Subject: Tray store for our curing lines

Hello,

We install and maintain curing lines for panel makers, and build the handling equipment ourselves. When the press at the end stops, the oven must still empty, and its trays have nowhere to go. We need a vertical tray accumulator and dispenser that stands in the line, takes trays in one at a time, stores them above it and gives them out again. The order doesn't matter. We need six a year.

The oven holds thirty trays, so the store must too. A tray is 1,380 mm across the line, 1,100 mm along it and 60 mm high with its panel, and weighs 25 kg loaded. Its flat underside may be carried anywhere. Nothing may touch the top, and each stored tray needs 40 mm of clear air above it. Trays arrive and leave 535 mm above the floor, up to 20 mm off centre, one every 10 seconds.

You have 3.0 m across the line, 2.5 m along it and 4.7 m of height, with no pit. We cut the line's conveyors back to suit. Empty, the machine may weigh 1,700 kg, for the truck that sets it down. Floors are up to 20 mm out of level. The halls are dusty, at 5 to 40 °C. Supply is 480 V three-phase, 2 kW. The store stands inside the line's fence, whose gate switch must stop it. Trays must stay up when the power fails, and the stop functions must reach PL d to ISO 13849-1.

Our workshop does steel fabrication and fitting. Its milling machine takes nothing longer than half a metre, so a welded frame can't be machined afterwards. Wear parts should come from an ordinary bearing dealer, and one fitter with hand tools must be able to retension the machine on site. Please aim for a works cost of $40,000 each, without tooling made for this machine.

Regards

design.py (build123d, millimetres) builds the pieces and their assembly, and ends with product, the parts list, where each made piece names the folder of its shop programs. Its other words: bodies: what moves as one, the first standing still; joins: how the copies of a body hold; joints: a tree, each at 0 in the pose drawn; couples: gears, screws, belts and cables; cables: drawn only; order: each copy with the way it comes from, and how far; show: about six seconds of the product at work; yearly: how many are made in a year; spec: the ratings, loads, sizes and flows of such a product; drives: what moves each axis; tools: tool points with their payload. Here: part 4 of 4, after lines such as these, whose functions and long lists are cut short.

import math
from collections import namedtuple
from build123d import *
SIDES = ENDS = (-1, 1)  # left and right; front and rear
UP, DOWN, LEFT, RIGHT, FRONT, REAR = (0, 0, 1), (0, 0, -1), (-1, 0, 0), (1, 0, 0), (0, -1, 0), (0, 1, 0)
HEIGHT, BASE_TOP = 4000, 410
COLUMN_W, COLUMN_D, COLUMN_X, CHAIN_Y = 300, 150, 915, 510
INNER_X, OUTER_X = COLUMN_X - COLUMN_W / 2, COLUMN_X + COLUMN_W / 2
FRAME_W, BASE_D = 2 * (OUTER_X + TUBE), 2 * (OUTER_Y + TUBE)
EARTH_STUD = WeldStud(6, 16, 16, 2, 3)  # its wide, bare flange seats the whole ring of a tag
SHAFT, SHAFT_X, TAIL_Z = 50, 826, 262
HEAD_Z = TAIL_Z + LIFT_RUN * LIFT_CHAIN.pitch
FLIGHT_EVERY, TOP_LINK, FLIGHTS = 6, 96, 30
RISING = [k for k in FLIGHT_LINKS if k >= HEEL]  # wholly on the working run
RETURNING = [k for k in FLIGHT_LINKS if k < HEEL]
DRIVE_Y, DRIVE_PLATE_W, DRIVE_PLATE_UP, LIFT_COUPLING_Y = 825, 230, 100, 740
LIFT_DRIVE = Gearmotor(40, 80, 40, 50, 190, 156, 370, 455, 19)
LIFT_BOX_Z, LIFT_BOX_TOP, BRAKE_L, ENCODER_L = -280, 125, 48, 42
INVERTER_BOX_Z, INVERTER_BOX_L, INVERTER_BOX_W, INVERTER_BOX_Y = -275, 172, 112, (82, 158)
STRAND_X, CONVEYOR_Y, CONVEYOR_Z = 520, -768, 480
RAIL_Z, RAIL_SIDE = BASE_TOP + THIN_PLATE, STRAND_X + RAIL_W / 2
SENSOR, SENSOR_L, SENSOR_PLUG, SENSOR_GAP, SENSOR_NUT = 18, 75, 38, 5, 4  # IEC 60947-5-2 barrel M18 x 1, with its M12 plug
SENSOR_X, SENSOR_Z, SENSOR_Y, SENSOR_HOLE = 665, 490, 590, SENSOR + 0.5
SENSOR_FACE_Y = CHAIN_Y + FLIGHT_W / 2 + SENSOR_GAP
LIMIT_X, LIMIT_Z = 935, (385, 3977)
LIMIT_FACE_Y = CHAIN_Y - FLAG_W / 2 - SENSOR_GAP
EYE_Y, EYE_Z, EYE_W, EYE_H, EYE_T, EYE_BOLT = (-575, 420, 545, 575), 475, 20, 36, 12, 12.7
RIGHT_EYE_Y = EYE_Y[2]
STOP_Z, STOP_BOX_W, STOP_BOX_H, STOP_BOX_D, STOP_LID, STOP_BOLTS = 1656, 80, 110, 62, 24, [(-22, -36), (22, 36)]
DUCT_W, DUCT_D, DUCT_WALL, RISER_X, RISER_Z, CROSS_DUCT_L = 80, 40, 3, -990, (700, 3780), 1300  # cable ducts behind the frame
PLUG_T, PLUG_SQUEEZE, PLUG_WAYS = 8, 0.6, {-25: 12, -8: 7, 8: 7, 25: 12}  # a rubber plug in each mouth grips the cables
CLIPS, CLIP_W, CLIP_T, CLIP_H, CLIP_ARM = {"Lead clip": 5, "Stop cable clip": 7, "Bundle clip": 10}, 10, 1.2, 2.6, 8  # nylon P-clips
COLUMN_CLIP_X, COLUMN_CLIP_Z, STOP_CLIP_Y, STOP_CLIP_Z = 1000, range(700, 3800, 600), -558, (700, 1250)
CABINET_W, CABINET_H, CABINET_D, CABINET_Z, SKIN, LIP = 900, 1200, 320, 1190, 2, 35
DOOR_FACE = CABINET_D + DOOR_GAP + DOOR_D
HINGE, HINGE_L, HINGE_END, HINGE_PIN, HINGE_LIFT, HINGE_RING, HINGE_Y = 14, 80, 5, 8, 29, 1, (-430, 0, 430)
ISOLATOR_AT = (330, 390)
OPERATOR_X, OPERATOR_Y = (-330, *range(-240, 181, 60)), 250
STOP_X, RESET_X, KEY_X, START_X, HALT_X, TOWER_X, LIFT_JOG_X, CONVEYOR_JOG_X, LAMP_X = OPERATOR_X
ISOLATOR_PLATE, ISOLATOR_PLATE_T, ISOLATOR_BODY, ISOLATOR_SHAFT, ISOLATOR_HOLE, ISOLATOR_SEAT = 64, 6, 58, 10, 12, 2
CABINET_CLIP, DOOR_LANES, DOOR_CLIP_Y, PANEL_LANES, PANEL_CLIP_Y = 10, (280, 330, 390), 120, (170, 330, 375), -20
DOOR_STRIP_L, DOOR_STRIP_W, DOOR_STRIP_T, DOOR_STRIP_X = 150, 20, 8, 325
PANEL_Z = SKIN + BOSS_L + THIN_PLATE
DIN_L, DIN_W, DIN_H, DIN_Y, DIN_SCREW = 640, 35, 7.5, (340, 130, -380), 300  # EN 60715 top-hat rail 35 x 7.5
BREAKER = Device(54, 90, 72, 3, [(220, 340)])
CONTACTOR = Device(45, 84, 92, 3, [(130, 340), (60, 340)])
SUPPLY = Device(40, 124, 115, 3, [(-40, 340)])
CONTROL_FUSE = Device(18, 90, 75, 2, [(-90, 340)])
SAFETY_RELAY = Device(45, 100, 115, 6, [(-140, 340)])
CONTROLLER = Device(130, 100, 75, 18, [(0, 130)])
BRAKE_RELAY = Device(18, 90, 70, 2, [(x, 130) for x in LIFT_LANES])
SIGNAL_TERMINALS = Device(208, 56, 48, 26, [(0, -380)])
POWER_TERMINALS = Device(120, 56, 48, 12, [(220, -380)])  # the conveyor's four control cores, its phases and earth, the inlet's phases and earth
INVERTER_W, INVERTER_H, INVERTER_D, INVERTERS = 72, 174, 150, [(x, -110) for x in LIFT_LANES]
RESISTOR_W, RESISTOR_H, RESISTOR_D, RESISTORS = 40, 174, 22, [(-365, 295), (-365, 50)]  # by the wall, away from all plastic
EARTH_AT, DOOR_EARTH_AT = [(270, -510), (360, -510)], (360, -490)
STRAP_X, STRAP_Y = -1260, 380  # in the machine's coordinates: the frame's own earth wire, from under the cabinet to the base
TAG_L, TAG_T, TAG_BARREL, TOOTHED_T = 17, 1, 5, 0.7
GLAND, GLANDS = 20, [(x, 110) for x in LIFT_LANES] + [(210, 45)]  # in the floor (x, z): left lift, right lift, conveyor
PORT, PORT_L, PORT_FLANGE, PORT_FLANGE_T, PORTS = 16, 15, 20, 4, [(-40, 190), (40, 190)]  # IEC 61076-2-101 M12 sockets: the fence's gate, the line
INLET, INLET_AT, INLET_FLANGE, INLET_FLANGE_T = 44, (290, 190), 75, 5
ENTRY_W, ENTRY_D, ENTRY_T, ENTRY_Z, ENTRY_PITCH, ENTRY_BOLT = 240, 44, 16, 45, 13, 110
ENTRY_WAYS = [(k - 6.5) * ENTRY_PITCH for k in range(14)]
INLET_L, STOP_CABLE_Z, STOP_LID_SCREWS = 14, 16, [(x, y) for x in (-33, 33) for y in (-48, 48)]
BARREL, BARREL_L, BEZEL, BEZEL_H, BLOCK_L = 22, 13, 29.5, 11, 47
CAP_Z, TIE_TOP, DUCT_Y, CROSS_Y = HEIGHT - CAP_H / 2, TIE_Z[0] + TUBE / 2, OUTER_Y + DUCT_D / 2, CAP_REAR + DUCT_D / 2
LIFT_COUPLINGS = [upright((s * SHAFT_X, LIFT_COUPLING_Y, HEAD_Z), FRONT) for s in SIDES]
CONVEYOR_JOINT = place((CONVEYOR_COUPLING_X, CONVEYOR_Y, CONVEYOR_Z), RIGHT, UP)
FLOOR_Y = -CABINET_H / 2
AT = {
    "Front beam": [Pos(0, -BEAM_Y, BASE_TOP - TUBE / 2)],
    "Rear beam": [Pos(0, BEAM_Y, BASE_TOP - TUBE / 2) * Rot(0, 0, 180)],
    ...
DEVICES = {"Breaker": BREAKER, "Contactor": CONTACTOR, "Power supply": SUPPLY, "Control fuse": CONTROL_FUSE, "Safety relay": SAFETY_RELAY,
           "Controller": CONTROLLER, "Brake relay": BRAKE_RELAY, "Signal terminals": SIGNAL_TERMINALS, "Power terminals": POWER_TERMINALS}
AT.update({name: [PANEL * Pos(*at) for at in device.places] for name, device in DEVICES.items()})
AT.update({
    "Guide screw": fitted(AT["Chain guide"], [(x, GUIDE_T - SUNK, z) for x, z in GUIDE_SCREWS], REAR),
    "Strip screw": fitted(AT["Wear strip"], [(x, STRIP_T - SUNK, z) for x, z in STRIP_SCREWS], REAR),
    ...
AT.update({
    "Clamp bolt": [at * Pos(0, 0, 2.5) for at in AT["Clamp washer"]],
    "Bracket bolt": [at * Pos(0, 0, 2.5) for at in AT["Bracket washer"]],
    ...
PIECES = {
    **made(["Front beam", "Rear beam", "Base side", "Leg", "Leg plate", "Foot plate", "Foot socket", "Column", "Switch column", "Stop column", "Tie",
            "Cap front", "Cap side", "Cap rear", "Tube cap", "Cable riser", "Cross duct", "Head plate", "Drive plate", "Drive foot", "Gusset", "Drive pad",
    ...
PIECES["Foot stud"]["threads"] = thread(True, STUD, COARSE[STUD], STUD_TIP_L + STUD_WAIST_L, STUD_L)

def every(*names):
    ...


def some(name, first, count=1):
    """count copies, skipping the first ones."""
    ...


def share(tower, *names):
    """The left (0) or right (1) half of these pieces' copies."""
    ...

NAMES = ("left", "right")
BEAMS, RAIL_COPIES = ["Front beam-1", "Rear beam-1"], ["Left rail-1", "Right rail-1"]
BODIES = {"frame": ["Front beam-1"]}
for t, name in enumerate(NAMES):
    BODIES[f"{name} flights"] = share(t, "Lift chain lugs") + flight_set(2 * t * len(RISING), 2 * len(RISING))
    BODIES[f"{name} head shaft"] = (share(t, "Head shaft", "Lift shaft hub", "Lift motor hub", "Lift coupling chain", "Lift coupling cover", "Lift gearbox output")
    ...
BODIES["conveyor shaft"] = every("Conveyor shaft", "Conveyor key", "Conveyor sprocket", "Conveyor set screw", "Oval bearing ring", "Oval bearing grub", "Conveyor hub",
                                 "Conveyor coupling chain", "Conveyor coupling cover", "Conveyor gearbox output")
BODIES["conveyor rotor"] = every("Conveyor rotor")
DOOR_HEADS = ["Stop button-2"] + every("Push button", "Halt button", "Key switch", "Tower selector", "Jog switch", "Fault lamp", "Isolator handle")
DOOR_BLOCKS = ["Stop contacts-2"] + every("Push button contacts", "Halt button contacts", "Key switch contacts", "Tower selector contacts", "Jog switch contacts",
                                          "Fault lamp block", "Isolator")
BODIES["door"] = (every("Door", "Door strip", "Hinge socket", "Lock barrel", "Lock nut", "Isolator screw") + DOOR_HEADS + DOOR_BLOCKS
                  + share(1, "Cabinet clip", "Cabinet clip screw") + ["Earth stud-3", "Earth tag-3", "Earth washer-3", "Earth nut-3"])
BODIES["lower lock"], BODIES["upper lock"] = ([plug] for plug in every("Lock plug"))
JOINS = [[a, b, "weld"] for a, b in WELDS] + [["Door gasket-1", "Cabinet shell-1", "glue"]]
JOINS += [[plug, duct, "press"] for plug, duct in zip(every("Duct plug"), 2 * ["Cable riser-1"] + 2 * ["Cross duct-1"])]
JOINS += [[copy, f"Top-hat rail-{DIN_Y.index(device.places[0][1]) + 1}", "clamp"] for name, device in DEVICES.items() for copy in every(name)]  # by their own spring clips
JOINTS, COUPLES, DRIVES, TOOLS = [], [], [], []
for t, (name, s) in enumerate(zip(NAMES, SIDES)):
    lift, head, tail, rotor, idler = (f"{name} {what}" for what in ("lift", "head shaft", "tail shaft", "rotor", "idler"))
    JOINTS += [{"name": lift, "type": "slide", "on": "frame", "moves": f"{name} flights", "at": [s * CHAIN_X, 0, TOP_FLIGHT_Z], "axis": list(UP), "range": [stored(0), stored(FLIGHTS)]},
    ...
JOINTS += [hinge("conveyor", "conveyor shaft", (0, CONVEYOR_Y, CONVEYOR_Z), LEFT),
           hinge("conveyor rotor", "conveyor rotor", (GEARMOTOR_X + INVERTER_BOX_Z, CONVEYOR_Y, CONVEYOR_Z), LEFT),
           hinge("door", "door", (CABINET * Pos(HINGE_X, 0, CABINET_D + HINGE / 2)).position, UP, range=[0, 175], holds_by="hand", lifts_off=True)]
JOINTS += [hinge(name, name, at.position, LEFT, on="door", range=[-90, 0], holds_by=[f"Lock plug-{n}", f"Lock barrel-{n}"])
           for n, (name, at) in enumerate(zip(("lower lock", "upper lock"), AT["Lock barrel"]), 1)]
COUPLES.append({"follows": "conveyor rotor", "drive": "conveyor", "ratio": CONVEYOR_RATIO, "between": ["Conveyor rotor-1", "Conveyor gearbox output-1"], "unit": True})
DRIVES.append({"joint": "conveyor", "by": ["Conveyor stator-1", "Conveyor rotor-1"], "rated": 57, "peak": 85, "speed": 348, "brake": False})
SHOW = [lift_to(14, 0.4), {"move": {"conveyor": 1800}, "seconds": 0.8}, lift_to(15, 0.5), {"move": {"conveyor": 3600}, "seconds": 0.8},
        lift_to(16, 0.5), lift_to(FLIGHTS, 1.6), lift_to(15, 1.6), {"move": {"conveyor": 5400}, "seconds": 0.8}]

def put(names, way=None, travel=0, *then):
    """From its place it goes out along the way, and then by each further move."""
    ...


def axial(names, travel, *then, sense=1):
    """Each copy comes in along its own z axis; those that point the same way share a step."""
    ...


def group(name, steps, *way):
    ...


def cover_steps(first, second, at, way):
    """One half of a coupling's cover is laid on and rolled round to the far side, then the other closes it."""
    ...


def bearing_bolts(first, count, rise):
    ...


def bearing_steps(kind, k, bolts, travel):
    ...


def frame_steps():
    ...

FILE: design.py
def tower_steps(t):
    name, inward = NAMES[t], (-SIDES[t], 0, 0)
    steps = [put(share(t, "Chain guide"), inward, 40), *axial(share(t, "Guide screw"), 40)]
    head = [put(share(t, "Head shaft")), put(some("Lift key", 3 * t, 2), RIGHT, 15),
            *axial(some("Lift sprocket", 2 * t, 2), 310, sense=-1), *axial(some("Lift set screw", 4 * t, 4), 30)]
    steps += group(f"{name} head shaft", head, UP, 200)
    steps += bearing_steps("Flange bearing", 2 * t, (8 * t, 4), 80) + bearing_steps("Flange bearing", 2 * t + 1, (8 * t + 4, 4), 150)
    steps += [put(some("Lift key", 3 * t + 2), RIGHT, 15), put(share(t, "Lift shaft hub"), REAR, 66), *axial(some("Lift set screw", 16 + 2 * t, 2), 30)]
    bracket = [put(share(t, "Drive foot")), put(share(t, "Drive plate"), REAR, 30), put(share(t, "Gusset"), UP, 240)]
    drive = [put(share(t, "Lift gearbox", "Lift gearbox output", "Lift motor", "Lift stator", "Lift rotor", "Lift brake", "Lift cowl", "Lift encoder")),
             put(share(t, "Lift motor hub"), FRONT, 80), *axial(some("Lift set screw", 20 + 2 * t, 2), 30),
             *group(f"{name} bracket", bracket, FRONT, 120), *axial(share(t, "Drive bolt"), 150)]
    steps += [put(share(t, "Lift shim"), UP, 20), *group(f"{name} drive", drive, REAR, 160), *axial(share(t, "Bracket washer"), 200), *axial(share(t, "Bracket bolt"), 200)]
    steps += [{"put": share(t, "Lift coupling chain"), "in_place": "wound"}, *cover_steps(*share(t, "Lift coupling cover"), LIFT_COUPLINGS[t], UP)]
    tail = [put(share(t, "Tail shaft"))]
    for k in (2 * t, 2 * t + 1):
        tail += axial([f"Flange bearing{part}-{k + 5}" for part in ("", " insert", " ring")], 190, sense=-1) + axial(some("Take-up slide", k), 140, sense=-1)
        tail += bearing_bolts(16 + 4 * k, 4, -300) + axial(some("Flange bearing grub", 8 + 2 * k, 2), 15)
    tail += [put(some("Lift key", 6 + 2 * t, 2), RIGHT, 15), *axial(some("Lift sprocket", 4 + 2 * t, 2), 80, sense=-1), *axial(some("Lift set screw", 8 + 4 * t, 4), 30)]
    steps += group(f"{name} tail shaft", tail, inward, 250, (0, 0, HEIGHT + 500))
    steps += axial(share(t, "Clamp washer"), 10) + axial(share(t, "Clamp bolt"), 45)
    for k in (2 * t + 1, 2 * t + 2):
        steps += group(f"jack {k}", [put(f"Jack screw-{k}"), put(f"Jack nut-{k}", DOWN, 80)], UP, 70)
    return steps

def chain_steps():
    """The flights are screwed to the chains on the bench; the chains are lowered through the columns, led into the guides and closed with connecting links."""
    steps = []
    for t, name in enumerate(NAMES):
        rows = [(2 * t * len(RISING), 2 * len(RISING)), (4 * len(RISING) + 2 * t * len(RETURNING), 2 * len(RETURNING)), (4 * FLIGHTS + t, 1)]
        flights = [copy for first, count in rows for copy in every("Flight", "Limit flag")[first:first + count]]
        screws, shoes = ([copy for first, count in rows for copy in some(what, 2 * first, 2 * count)] for what in ("Flight screw", "Flight shoe"))
        chains = [put(share(t, "Lift chain", "Lift chain run", "Lift chain lugs"))]
        chains += [put([f for f, screw in zip(flights, screws[::2]) if screw in step["put"]], step["from"], 20) for step in axial(screws, 30)]
        steps.append({"group": f"{name} chains", "steps": chains + axial(screws, 30) + axial(shoes, 22)})
    return steps + [{"put": [f"@{name} chains" for name in NAMES], "in_place": "threaded"}]


def side_guide_steps():
    steps = []
    for t, s in enumerate(SIDES):
        guide = [put(share(t, "Side guide")), put(share(t, "Guide arm"), (s, 0, 0), 30)]
        steps += group(f"{NAMES[t]} side guide", guide, UP, 10, (-s * 500, 0, 0), (0, 0, HEIGHT))
        steps += [put(some(part, 4 * t, 4), UP, 30, (s * 250, 0, 0)) for part in ("Washer", "Bolt")]
    return steps


def conveyor_steps():
    steps = []
    for t, s in enumerate(SIDES):
        rail = [put(RAIL_COPIES[t]), put(share(t, "Rail cleat"), DOWN, 20), put(share(t, "Nose plate", "Tail plate"), (s, 0, 0), 60),
                put(share(t, "Wear strip"), UP, 30), *axial(share(t, "Strip screw"), 25)]
        first, count = (len(EYE_Y), 1) if t else (0, len(EYE_Y))
        rail += axial(some("Photo-eye", first, count), 20) + axial(some("Eye screw", 2 * first, 2 * count), 25)
        steps += group(f"{NAMES[t]} rail", rail, UP, 150)
    steps += axial(some("Stud washer", 0, 8), 25) + axial(some("Stud nut", 0, 8), 25)
    shaft = [put("Conveyor shaft-1"), put(some("Conveyor key", 0, 2), UP, 15),
             *axial(every("Conveyor sprocket"), 220, sense=-1), *axial(some("Conveyor set screw", 0, 4), 25)]
    steps += group("conveyor shaft", shaft, UP, 120) + bearing_steps("Oval bearing", 0, (32, 2), 160) + bearing_steps("Oval bearing", 1, (34, 2), 60)
    steps += [put("Conveyor key-3", UP, 15), put("Conveyor hub-1", LEFT, 45), *axial(some("Conveyor set screw", 4, 2), 25)]
    drive = [put(every("Conveyor gearbox", "Conveyor gearbox output", "Conveyor motor", "Conveyor stator", "Conveyor rotor", "Conveyor cowl")),
             put("Conveyor hub-2", RIGHT, 45), *axial(some("Conveyor set screw", 6, 2), 25)]
    steps += [put(every("Conveyor shim"), FRONT, 20), *group("conveyor drive", drive, FRONT, 120), *axial(every("Foot screw"), 160)]
    steps += axial(every("Gearbox washer"), 20, (200, 0, 0)) + axial(every("Gearbox nut"), 20, (200, 0, 0))
    steps += [{"put": ["Conveyor coupling chain-1"], "in_place": "wound"}, *cover_steps(*every("Conveyor coupling cover"), CONVEYOR_JOINT, FRONT)]
    for t in range(2):
        idler = [put(share(t, "Idler bolt")), *axial(share(t, "Idler sprocket", "Idler ring"), 90), *axial(share(t, "Idler spacer"), 80)]
        steps += group(f"{NAMES[t]} idler", idler, (-SIDES[t], 0, 0), 60)
    return steps + axial(every("Idler washer"), 40) + axial(every("Idler nut"), 40) + [{"put": every("Conveyor chain"), "in_place": "threaded"}]


def control_steps():
    steps = []
    for t in range(2):
        sensor = [put(f"Proximity sensor-{t + 1}"), put(f"Sensor nut-{2 * t + 1}", REAR, 60), put(f"Sensor bracket-{t + 1}", FRONT, 40), put(f"Sensor nut-{2 * t + 2}", FRONT, 30)]
        steps += group(f"{NAMES[t]} flight sensor", sensor, FRONT, 40)
    steps += axial(some("Mounting screw", 0, 4), 20) + axial(every("Limit sensor"), 50) + axial(some("Sensor nut", 4, 4), 65) + axial(every("Sensor plug", "Limit sensor plug"), 20)
    steps += [put("Duct plug-1", DOWN, 30), put("Duct plug-2", UP, 30), *axial(some("Duct plug", 2, 2), 30, sense=-1)]
    steps += axial(every("Cable hanger", *CLIPS), 20) + axial(every("Clip screw"), 15)
    steps += axial(every("Stop box"), 20) + axial(some("Small screw", 0, 2), 70)
    steps += group("stop lid", [put("Stop box lid-1"), put("Stop button-1", RIGHT, 20), put("Stop contacts-1", LEFT, 30)], RIGHT, 40) + axial(every("Lid screw"), 40)
    panel = [put("Backplate-1"), put(every("Top-hat rail", "Inverter", "Braking resistor"), LEFT, 20)]
    panel += [put(copy, FRONT, DIN_L) for _, copy in sorted(pair for name, device in DEVICES.items() for pair in zip(device.places, every(name)))]
    panel += axial(some("Small screw", 2, 14), 15) + axial(share(0, "Cabinet clip"), 20) + axial(share(0, "Cabinet clip screw"), 15)
    cabinet = [put("Cabinet shell-1"), put(every("Plate boss") + some("Earth stud", 0, 2), LEFT, 30), put("Cabinet roof-1", UP, 50), put("Cabinet floor-1", DOWN, 50),
               put("Earth stud-4", DOWN, 30), put(every("Hinge pin"), LEFT, 20),
               *[put(ring, UP, HINGE_LIFT + 2, (-40, 0, 0)) for ring in every("Hinge ring")], put("Door gasket-1", LEFT, 20),
               *[put(some(part, 0, 2), LEFT, 25) for part in ("Earth tag", "Earth washer", "Earth nut")],
               put(every("Gland", "Gate socket", "Line socket", "Supply inlet", "Entry plate"), DOWN, 30), put(every("Gland nut", "Socket nut"), UP, 20),
               put(some("Mounting screw", 4, 2), UP, 60, (-DOOR_FACE, 0, 0)), put(some("Mounting screw", 6, 4), DOWN, 20), put(every("Inlet nut"), UP, 20),
               *group("panel", panel, LEFT, DOOR_FACE), *axial(some("Washer", 8, 4), 10), *axial(some("Bolt", 8, 4), 25)]
    steps += group("cabinet", cabinet, LEFT, 60) + axial(some("Stud washer", 8, 4), 25) + axial(some("Stud nut", 8, 4), 25)
    steps += [step for part in ("Earth tag", "Earth washer", "Earth nut") for step in axial(some(part, 3, 2), 25)]
    door = [put("Door-1"), put(every("Hinge socket"), FRONT, 20), put(["Door strip-1", "Earth stud-3"], RIGHT, 30),
            put("Earth tag-3", RIGHT, 25), put("Earth washer-3", RIGHT, 25), put("Earth nut-3", RIGHT, 25),
            put(DOOR_HEADS, LEFT, 20), put(DOOR_BLOCKS, RIGHT, 30), *axial(every("Isolator screw"), 40),
            *axial(share(1, "Cabinet clip"), 20), *axial(share(1, "Cabinet clip screw"), 15),
            put(every("Lock barrel"), LEFT, 40), put(every("Lock nut"), RIGHT, 40),
            put(every("Lock plug"), RIGHT, 40)]  # a plug comes in its barrel and only its cam is screwed on from behind
    return steps + group("door", door, UP, HINGE_LIFT + 2, (-100, 0, 0))


ORDER = frame_steps() + tower_steps(0) + tower_steps(1) + chain_steps() + side_guide_steps() + conveyor_steps() + control_steps()


# ================================================================ cables
def cable(d, finish, corners, radius=None):
    """Straight runs and round bends through the corners; a corner that rides on the door is ("door", point), and a fourth number is a corner's own radius."""
    bodies = [c[0] if isinstance(c[0], str) else "frame" for c in corners]
    points = [Vector(c[1] if isinstance(c[0], str) else c[:3]) for c in corners]
    through = [[bodies[0], list(points[0]), list((points[1] - points[0]).normalized())]]
    for k in range(1, len(points) - 1):
        come, go = points[k] - points[k - 1], points[k + 1] - points[k]
        room = min(come.length * (0.95 if k == 1 else 0.49), go.length * (0.95 if k == len(points) - 2 else 0.49))
        cut = min((corners[k][3] if len(corners[k]) > 3 else radius or 4.5 * d) * math.tan(math.radians(come.get_angle(go)) / 2), room)
        through += [[bodies[k], list(points[k] + way.normalized() * reach), list(way.normalized())] for way, reach in ((come, -cut), (go, cut))]
    return {"d": d, "finish": finish, "through": through + [[bodies[-1], list(points[-1]), list((points[-1] - points[-2]).normalized())]]}


def inside(x, y, z):
    """From the cabinet's coordinates to the machine's."""
    return (-OUTER_X - z, -x, CABINET_Z + y)


def on_door(x, y, z):
    return "door", inside(x, y, z)


def terminal(device, k, side, dx=0, z=50):
    x, y = device.places[k]
    return x + dx, y + side * device.height / 2, z


def resistor_end(k, side, dx):
    x, y = RESISTORS[k]
    return x + dx, y + side * RESISTOR_H / 2, PANEL_Z + RESISTOR_D / 2


def wire(d, finish, *corners):
    return cable(d, finish, [c if isinstance(c[0], str) else inside(*c) for c in corners])


def bridge(d, finish, a, b, y):
    """From one terminal to another by way of the free lane at y."""
    return wire(d, finish, a, (a[0], y, a[2]), (b[0], y, b[2]), b)


def to_terminals(way, z):
    """From under the cabinet, up through the entry plate."""
    x, y, top = inside(*terminal(SIGNAL_TERMINALS, 0, -1, ENTRY_WAYS[way], ENTRY_Z))
    return [(x, y, z), (x, y, top)]


BLACK, YELLOW, BLUE, EARTH = "black rubber", "#c9971c plastic", "blue plastic", "#7fae2e plastic"
FACE_Y, PLUG_Y, LIMIT_PLUG_Y = -BASE_D / 2, -SENSOR_FACE_Y - SENSOR_L - SENSOR_PLUG, LIMIT_FACE_Y - SENSOR_L - SENSOR_PLUG
WAYS = list(PLUG_WAYS)  # left motor, left encoder, right encoder, right motor
MOTOR_GLAND, ENCODER_PLUG = (DRIVE_Y - LIFT_BOX_Z + 77, HEAD_Z + 100), (DRIVE_Y + LIFT_DRIVE.cowl_end + ENCODER_L - 10, HEAD_Z - 47)


def behind_motor(lane, way):
    """Along the front beam under the motor bracket, then back along the left side of the base."""
    y, x, z = -600 - 12 * lane, -1086 - 12 * lane, BASE_TOP + 5
    return [(-790, y, z), (x, y, z, 30), (x, -150, z), *to_terminals(way, z)]


def up_the_riser(way, start, end=3835):
    return [(RISER_X + WAYS[way], DUCT_Y, z) for z in (start, end)]


def across_the_cap(way, start, end):
    return [(x, CROSS_Y, CAP_Z + WAYS[way]) for x in (start, end)]


def in_clip(name, k):
    return (AT[name][k] * Pos(0, 0, CLIP_T + CLIPS[name] / 2)).position


def behind_the_base(lane, x, z):
    """Over the rear beam, along its clips, and forward to the entry plate."""
    _, y, low = BEAM_LANE + Vector(0, 0, 2.6).rotate(Axis.X, 120 * lane + 180)
    turn, top = 6 * lane - 1110, 424 + 6 * lane
    return [(x, y, z), (x, y, low), (turn, y, low), (turn, y, top), *to_terminals(2 + lane, top)]


def from_inverter(k):
    x, z = GLANDS[k]
    start = inside(x, INVERTERS[k][1] - INVERTER_H / 2, z)
    return [start, (*start[:2], 500 - 20 * k), (start[0], DUCT_Y, 500 - 20 * k)]


def over_the_hinge(lane, dx=0, sag=-130):
    """Down through a clip on the door, round a slack loop, and up through its clip on the backplate."""
    door_x, panel_x = DOOR_LANES[lane] + dx, PANEL_LANES[lane] + dx
    return [on_door(door_x, sag, DOOR_LANE_Z), (panel_x, sag, PANEL_LANE_Z)]


# Rails and loads:
#   480 V three-phase, 15 A: inlet, power terminals, door isolator, breaker, then the two safety contactors in series, which feed
#     both lift inverters (2.3 A, 4.1 A peak each; 12 mm cables of 4 x 1.5 mm2 and two brake cores to the lift motors; a braking resistor each)
#     and the inverter on the conveyor motor (0.9 A; 11 mm hybrid cable with its control cores).
#   24 V DC from the 5 A power supply behind the breaker, fused at 5 A: controller and safety relay (0.4 A), contactor coils (0.4 A), sensors and lamp (0.4 A),
#     the lift inverters' control boards and encoders (0.5 A), which so keep their count through a stop,
#     both brakes (1.1 A each, through the contactors' auxiliary contacts and the brake relays, which the controller switches).
#   Earth: inlet, terminals (and by their rail the backplate), cabinet, door, frame; each motor by the earth core of its cable.
#   Safety relay: both stop buttons, the gate socket, the four limit sensors and the resistors' thermal switches trip it, whatever the controller does.
#     It then takes the lift inverters' torque off and drops the contactors, so that the brakes close, and it stays off until its reset button is pressed.
#     With the key at manual it can be reset on a limit, for the few seconds that it takes to jog clear.
#   Controller: two flight sensors, start, halt, tower selector (left, both, right), lift and conveyor jog (at creep speed, in manual),
#     the relay's state and the key's, the fault lamp, and the line's store, give out, ready and full signals at the line socket.
#     The encoders go to their inverters, which run in step over the fieldbus. The lifts move only while the eyes see a tray square in its place, or none,
#     and each inverter's torque limit follows the count of trays with 1 kN in hand, so that a snag stops both lifts before a lug bends.
#   The chains run open: the machine needs the line's fence, whose gate switch plugs into the gate socket
STOP_LANE, COLUMN_LANE, BEAM_LANE = in_clip("Stop cable clip", 0), in_clip("Lead clip", len(COLUMN_CLIP_Z)), in_clip("Bundle clip", 0)
CABLES = [
    cable(12, BLACK, from_inverter(0) + up_the_riser(0, 500) + [(RISER_X + WAYS[0], 1290, 3850), (-SHAFT_X, 1290, MOTOR_GLAND[1]), (-SHAFT_X, *MOTOR_GLAND)]),
    cable(12, BLACK, from_inverter(1) + up_the_riser(3, 480) + [(-790, 850, 3850)] + across_the_cap(3, -720, 930)
          + [(930, 1270, MOTOR_GLAND[1]), (SHAFT_X, 1270, MOTOR_GLAND[1]), (SHAFT_X, *MOTOR_GLAND)]),
    cable(7, BLACK, to_terminals(0, 455)[::-1] + [(-1110, DUCT_Y, 455), *up_the_riser(1, 455), (RISER_X + WAYS[1], ENCODER_PLUG[0], 3870),
                                                  (-SHAFT_X, ENCODER_PLUG[0], 4000), (-SHAFT_X, *ENCODER_PLUG)]),
    cable(7, BLACK, to_terminals(1, 443)[::-1] + [(-1110, DUCT_Y, 443), *up_the_riser(2, 443, 3815), (-770, 840, 3825), *across_the_cap(1, -700, SHAFT_X),
                                                  (SHAFT_X, ENCODER_PLUG[0], 3990), (SHAFT_X, *ENCODER_PLUG)]),
    cable(11, BLACK, [(-1100, CONVEYOR_Y + INVERTER_BOX_W / 2 + 20, CONVEYOR_Z + 104), (-1100, -600, CONVEYOR_Z + 104), (-1110, -480, 490), (-1110, -GLANDS[2][0], 490),
                      inside(*terminal(POWER_TERMINALS, 0, -1, GLANDS[2][0] - POWER_TERMINALS.places[0][0], GLANDS[2][1]))]),
    cable(6, YELLOW, [(-SENSOR_X, PLUG_Y, SENSOR_Z), (-SENSOR_X, PLUG_Y - 25, SENSOR_Z), (-690, -675, 430), (-720, -605, 416)] + behind_motor(0, 13)),
    cable(6, YELLOW, [(SENSOR_X, PLUG_Y, SENSOR_Z), (SENSOR_X, PLUG_Y - 40, SENSOR_Z), (672, FACE_Y - 9, 370), (610, FACE_Y - 12, 322), (300, FACE_Y - 12, 326), (20, FACE_Y - 12, 334),
                      (-190, FACE_Y - 13, 298), (-380, FACE_Y - 13, 324), (-450, FACE_Y - 13, 330), (-630, FACE_Y - 8, 350), (-712, FACE_Y - 10, 422), (-745, -612, 416)] + behind_motor(1, 12), 120),
    cable(7, BLACK, [(OUTER_X + STOP_BOX_D + STOP_LID - BLOCK_L, -CHAIN_Y, STOP_Z - 10), (OUTER_X + STOP_CABLE_Z, -CHAIN_Y, STOP_Z - 10), (OUTER_X + STOP_CABLE_Z, -CHAIN_Y, 1500),
                     (STOP_LANE.X, STOP_LANE.Y, 1350), (STOP_LANE.X, STOP_LANE.Y, 620), (STOP_LANE.X, -590, 420, 40), (1060, FACE_Y - 8, 420, 25),
                     (940, FACE_Y - 5, 305), (790, FACE_Y - 5, 350), (600, FACE_Y - 5, 316), (20, FACE_Y - 5, 326), (-190, FACE_Y - 5, 316), (-380, FACE_Y - 7, 320), (-450, FACE_Y - 7, 324),
                     (-640, FACE_Y - 5, 343), (-724, FACE_Y - 9, 422), (-757, -624, 416)] + behind_motor(2, 11), 120),
]
LIMIT_LEADS = [[(LIMIT_X, LIMIT_PLUG_Y, z), (LIMIT_X, 310, z)] for z in LIMIT_Z]  # on the right tower; the left one is turned half round
LIMIT_LEADS[0] += [(1000, 310, 455)]
LIMIT_LEADS[1] += [(COLUMN_LANE.X, 310, 3890), (COLUMN_LANE.X, COLUMN_LANE.Y, 3780), (COLUMN_LANE.X, COLUMN_LANE.Y, 470)]
for k, lead in enumerate(LIMIT_LEADS):
    x = 1095 - 10 * k
    CABLES += [cable(4.5, YELLOW, [(-a, -b, c) for a, b, c in lead] + to_terminals(9 + k, lead[-1][2])),
               cable(4.5, YELLOW, lead + [(x, 310 + 60 * k, 418)] + behind_the_base(k, x, 418))]
EYE_LANES = [in_clip("Lead clip", -1)] + [in_clip("Bundle clip", -1) + Vector(0, 0, 2.4).rotate(Axis.Y, a) for a in (0, -120, 120)]
for y, way, (x, _, z) in zip(EYE_Y, (8, 5, 6, 7), EYE_LANES):
    entry = to_terminals(way, z)
    CABLES.append(cable(4, BLACK, [(x, y, EYE_Z - EYE_H / 2), (x, y, z), (x, entry[0][1], z)] + entry))
RIGHT_EYE = (RAIL_SIDE + EYE_T / 2, RIGHT_EYE_Y)
CABLES.append(cable(4, BLACK, [(*RIGHT_EYE, EYE_Z - EYE_H / 2), (*RIGHT_EYE, 418), (615, RIGHT_EYE_Y, 418)] + behind_the_base(2, 615, 418)))
DOOR_BLOCK_Z, TAG_Z = DOOR_FACE - BLOCK_L + 14, SKIN + EARTH_STUD.flange_h + TAG_BARREL / 2
DOOR_LANE_Z, PANEL_LANE_Z = DOOR_FACE - SKIN - DOOR_STRIP_T - CLIP_T - CABINET_CLIP / 2, PANEL_Z + CLIP_T + CABINET_CLIP / 2
BLOCK_Y, (ISOLATOR_X, ISOLATOR_Y) = OPERATOR_Y - 20, ISOLATOR_AT
STRAP_TOP, STRAP_FOOT = ((tag * Pos(TAG_L, 0, TAG_BARREL / 2)).position for tag in AT["Earth tag"][3:])
CABLES += [
    bridge(10, BLACK, (INLET_AT[0], FLOOR_Y + INLET_L, INLET_AT[1]), terminal(POWER_TERMINALS, 0, -1, 35, 45), -490),
    wire(10, BLACK, on_door(ISOLATOR_X, ISOLATOR_Y - ISOLATOR_BODY / 2, DOOR_BLOCK_Z), on_door(ISOLATOR_X, 290, DOOR_BLOCK_Z), on_door(DOOR_LANES[1], 200, DOOR_LANE_Z),
         on_door(DOOR_LANES[1], -80, DOOR_LANE_Z), (PANEL_LANES[1], -80, 190), (PANEL_LANES[1], 70, 160), (PANEL_LANES[1], 70, PANEL_LANE_Z), (PANEL_LANES[1], -180, PANEL_LANE_Z),
         (255, -270, 45), terminal(POWER_TERMINALS, 0, 1, 35, 45)),
    wire(10, BLACK, on_door(ISOLATOR_X - 10, ISOLATOR_Y + ISOLATOR_BODY / 2, DOOR_BLOCK_Z), on_door(ISOLATOR_X - 10, 470, DOOR_BLOCK_Z), on_door(DOOR_LANES[2], 470, DOOR_LANE_Z),
         *over_the_hinge(2), (PANEL_LANES[2], 300, PANEL_LANE_Z), (330, 380, 50), (330, 450, 50), (220, 450, 50), terminal(BREAKER, 0, 1)),
    bridge(8, BLACK, terminal(BREAKER, 0, -1, -12), terminal(CONTACTOR, 0, -1, 8), 255),
    bridge(8, BLACK, terminal(CONTACTOR, 0, 1, 8), terminal(CONTACTOR, 1, 1, -8), 425),
    bridge(8, BLACK, terminal(CONTACTOR, 1, -1, 14), terminal(POWER_TERMINALS, 0, 1, 5, 45), 225),
    bridge(6, BLACK, terminal(BREAKER, 0, -1, 12, 35), terminal(SUPPLY, 0, -1, 10, 35), 240),
    bridge(5, BLUE, terminal(SUPPLY, 0, 1), terminal(CONTROL_FUSE, 0, 1), 430),
    bridge(5, BLUE, terminal(CONTROL_FUSE, 0, -1, 4), terminal(CONTROLLER, 0, 1, -50), 250),
    bridge(5, BLUE, terminal(CONTROL_FUSE, 0, -1, -4, 35), terminal(SAFETY_RELAY, 0, -1, 6, 35), 262),
    bridge(5, BLUE, terminal(CONTROLLER, 0, -1, 58, 40), terminal(POWER_TERMINALS, 0, 1, -25, 40), -120),
    bridge(5, BLUE, terminal(SAFETY_RELAY, 0, 1, -6, 75), terminal(CONTACTOR, 0, 1, -12, 75), 450),
    bridge(5, BLUE, terminal(SAFETY_RELAY, 0, 1, 6, 85), terminal(CONTACTOR, 1, 1, 12, 85), 440),
    bridge(5, BLUE, terminal(SAFETY_RELAY, 0, -1, 6, 65), terminal(CONTROLLER, 0, 1, -30, 65), 230),
    wire(10, BLUE, terminal(SAFETY_RELAY, 0, -1, -6), (-146, 245, 50), (-80, 190, 70), (-80, -260, 70), (-95, -310, 45), terminal(SIGNAL_TERMINALS, 0, 1, -95, 45)),
    wire(12, BLUE, terminal(CONTROLLER, 0, -1, 30, 45), terminal(SIGNAL_TERMINALS, 0, 1, 30, 45)),
    wire(5, BLUE, on_door(KEY_X + 6, BLOCK_Y, DOOR_BLOCK_Z), on_door(KEY_X + 6, 165, DOOR_LANE_Z), on_door(DOOR_LANES[0] - 2.5, 165, DOOR_LANE_Z), *over_the_hinge(0, -2.5, -160),
         (PANEL_LANES[0] - 2.5, 40, PANEL_LANE_Z), (140, 200, 150), (-140, 215, 150), (-140, 240, 95), terminal(SAFETY_RELAY, 0, -1, 0, 95)),
    wire(5, BLUE, on_door(LAMP_X + 6, BLOCK_Y, DOOR_BLOCK_Z), on_door(LAMP_X + 6, 180, DOOR_LANE_Z), on_door(DOOR_LANES[0] + 2.5, 180, DOOR_LANE_Z),
         *over_the_hinge(0, 2.5, -170), (PANEL_LANES[0] + 2.5, 20, PANEL_LANE_Z), (50, 30, 70), terminal(CONTROLLER, 0, -1, 50, 70)),
    wire(4, BLUE, resistor_end(1, 1, -12), resistor_end(0, -1, -12)),
    bridge(4, BLUE, resistor_end(0, 1, 12), terminal(SAFETY_RELAY, 0, 1, -16, 60), 440),
    wire(4, EARTH, terminal(POWER_TERMINALS, 0, -1, 54, 45), (274, -440, 45), (EARTH_AT[0][0], -475, 24), (EARTH_AT[0][0], -480, TAG_Z), (EARTH_AT[0][0], EARTH_AT[0][1] + TAG_L, TAG_Z)),
    wire(4, EARTH, (EARTH_AT[1][0], EARTH_AT[1][1] + TAG_L, TAG_Z), (EARTH_AT[1][0], -475, TAG_Z), (370, -475, 60), (400, -570, 140), (380, -400, 260),
         on_door(DOOR_EARTH_AT[0], -420, DOOR_FACE - TAG_Z), on_door(DOOR_EARTH_AT[0], DOOR_EARTH_AT[1] + TAG_L, DOOR_FACE - TAG_Z)),
    cable(4, EARTH, [tuple(STRAP_TOP), (-1205, STRAP_Y, STRAP_TOP.Z), (-1205, STRAP_Y, 460), (STRAP_FOOT.X, STRAP_Y, 420), tuple(STRAP_FOOT)]),
]
for k, (x, y) in enumerate(INVERTERS):
    top, bottom, lane, resistor = y + INVERTER_H / 2, y - INVERTER_H / 2, -295 - 12 * k, resistor_end(k, -1, 12)
    CABLES += [wire(8, BLACK, terminal(CONTACTOR, 1, -1, -14 * k, 80), (60 - 14 * k, 240, 80), (60 - 14 * k, 200, 135), (x + 20, 60, 135), (x + 20, top, 135)),
               bridge(5, BLUE, terminal(CONTROLLER, 0, -1, -50 + 15 * k, 70), (x - 20, top, 100), 40 - 15 * k),
               bridge(4, BLUE, terminal(CONTROLLER, 0, 1, -10 + 12 * k, 40), terminal(BRAKE_RELAY, k, 1, 0, 40), 200 + 10 * k),
               bridge(4, BLUE, terminal(CONTACTOR, 1, -1, -17 + 6 * k, 58), terminal(BRAKE_RELAY, k, 1, 0, 58), 222 - 8 * k),
               wire(4, BLUE, terminal(BRAKE_RELAY, k, -1, 0, 70), (x, top, 70)),
               wire(4, BLUE, terminal(SAFETY_RELAY, 0, -1, -12 - 6 * k, 80), (-152 - 6 * k, 250, 80), (x - 28, 190, 110), (x - 28, top, 110)),
               wire(5, BLACK, (x - 24, bottom, 60), (x - 24, 12 * k - 250, 60), (lane, 12 * k - 250, 60), (lane, resistor[1] - 40, 60),
                    (resistor[0], resistor[1] - 40, resistor[2]), resistor),
               bridge(7, BLACK, terminal(SIGNAL_TERMINALS, 0, 1, -70 + 14 * k, 45), (x + 22, bottom, 145), -290 + 20 * k)]
for row in (OPERATOR_X[:3], OPERATOR_X[3:]):  # the safety relay's operators and the controller's: each lead runs on from block to block
    for a, b in zip(row, row[1:]):
        CABLES.append(wire(4, BLUE, *[on_door(x, y, DOOR_BLOCK_Z) for x, y in ((a + 6, BLOCK_Y), (a + 6, 195), (b - 6, 195), (b - 6, BLOCK_Y))]))
for side, (x, z) in zip(SIDES, PORTS):
    CABLES.append(bridge(5, BLUE, (x, FLOOR_Y + PORT_L, z), terminal(SIGNAL_TERMINALS, 0, -1, 98 * side, ENTRY_Z), -490))

product = {
    "name": "Vertical tray accumulator and dispenser",
    "yearly": 6,
    "pieces": PIECES,
    "bodies": BODIES,
    "joins": JOINS,
    "joints": JOINTS,
    "couples": COUPLES,
    "drives": DRIVES,
    "tools": TOOLS,
    "cables": CABLES,
    "order": ORDER,
    "show": SHOW,
    "spec": {"grams": 1330000, "volts": 480, "watts": 2000},
}
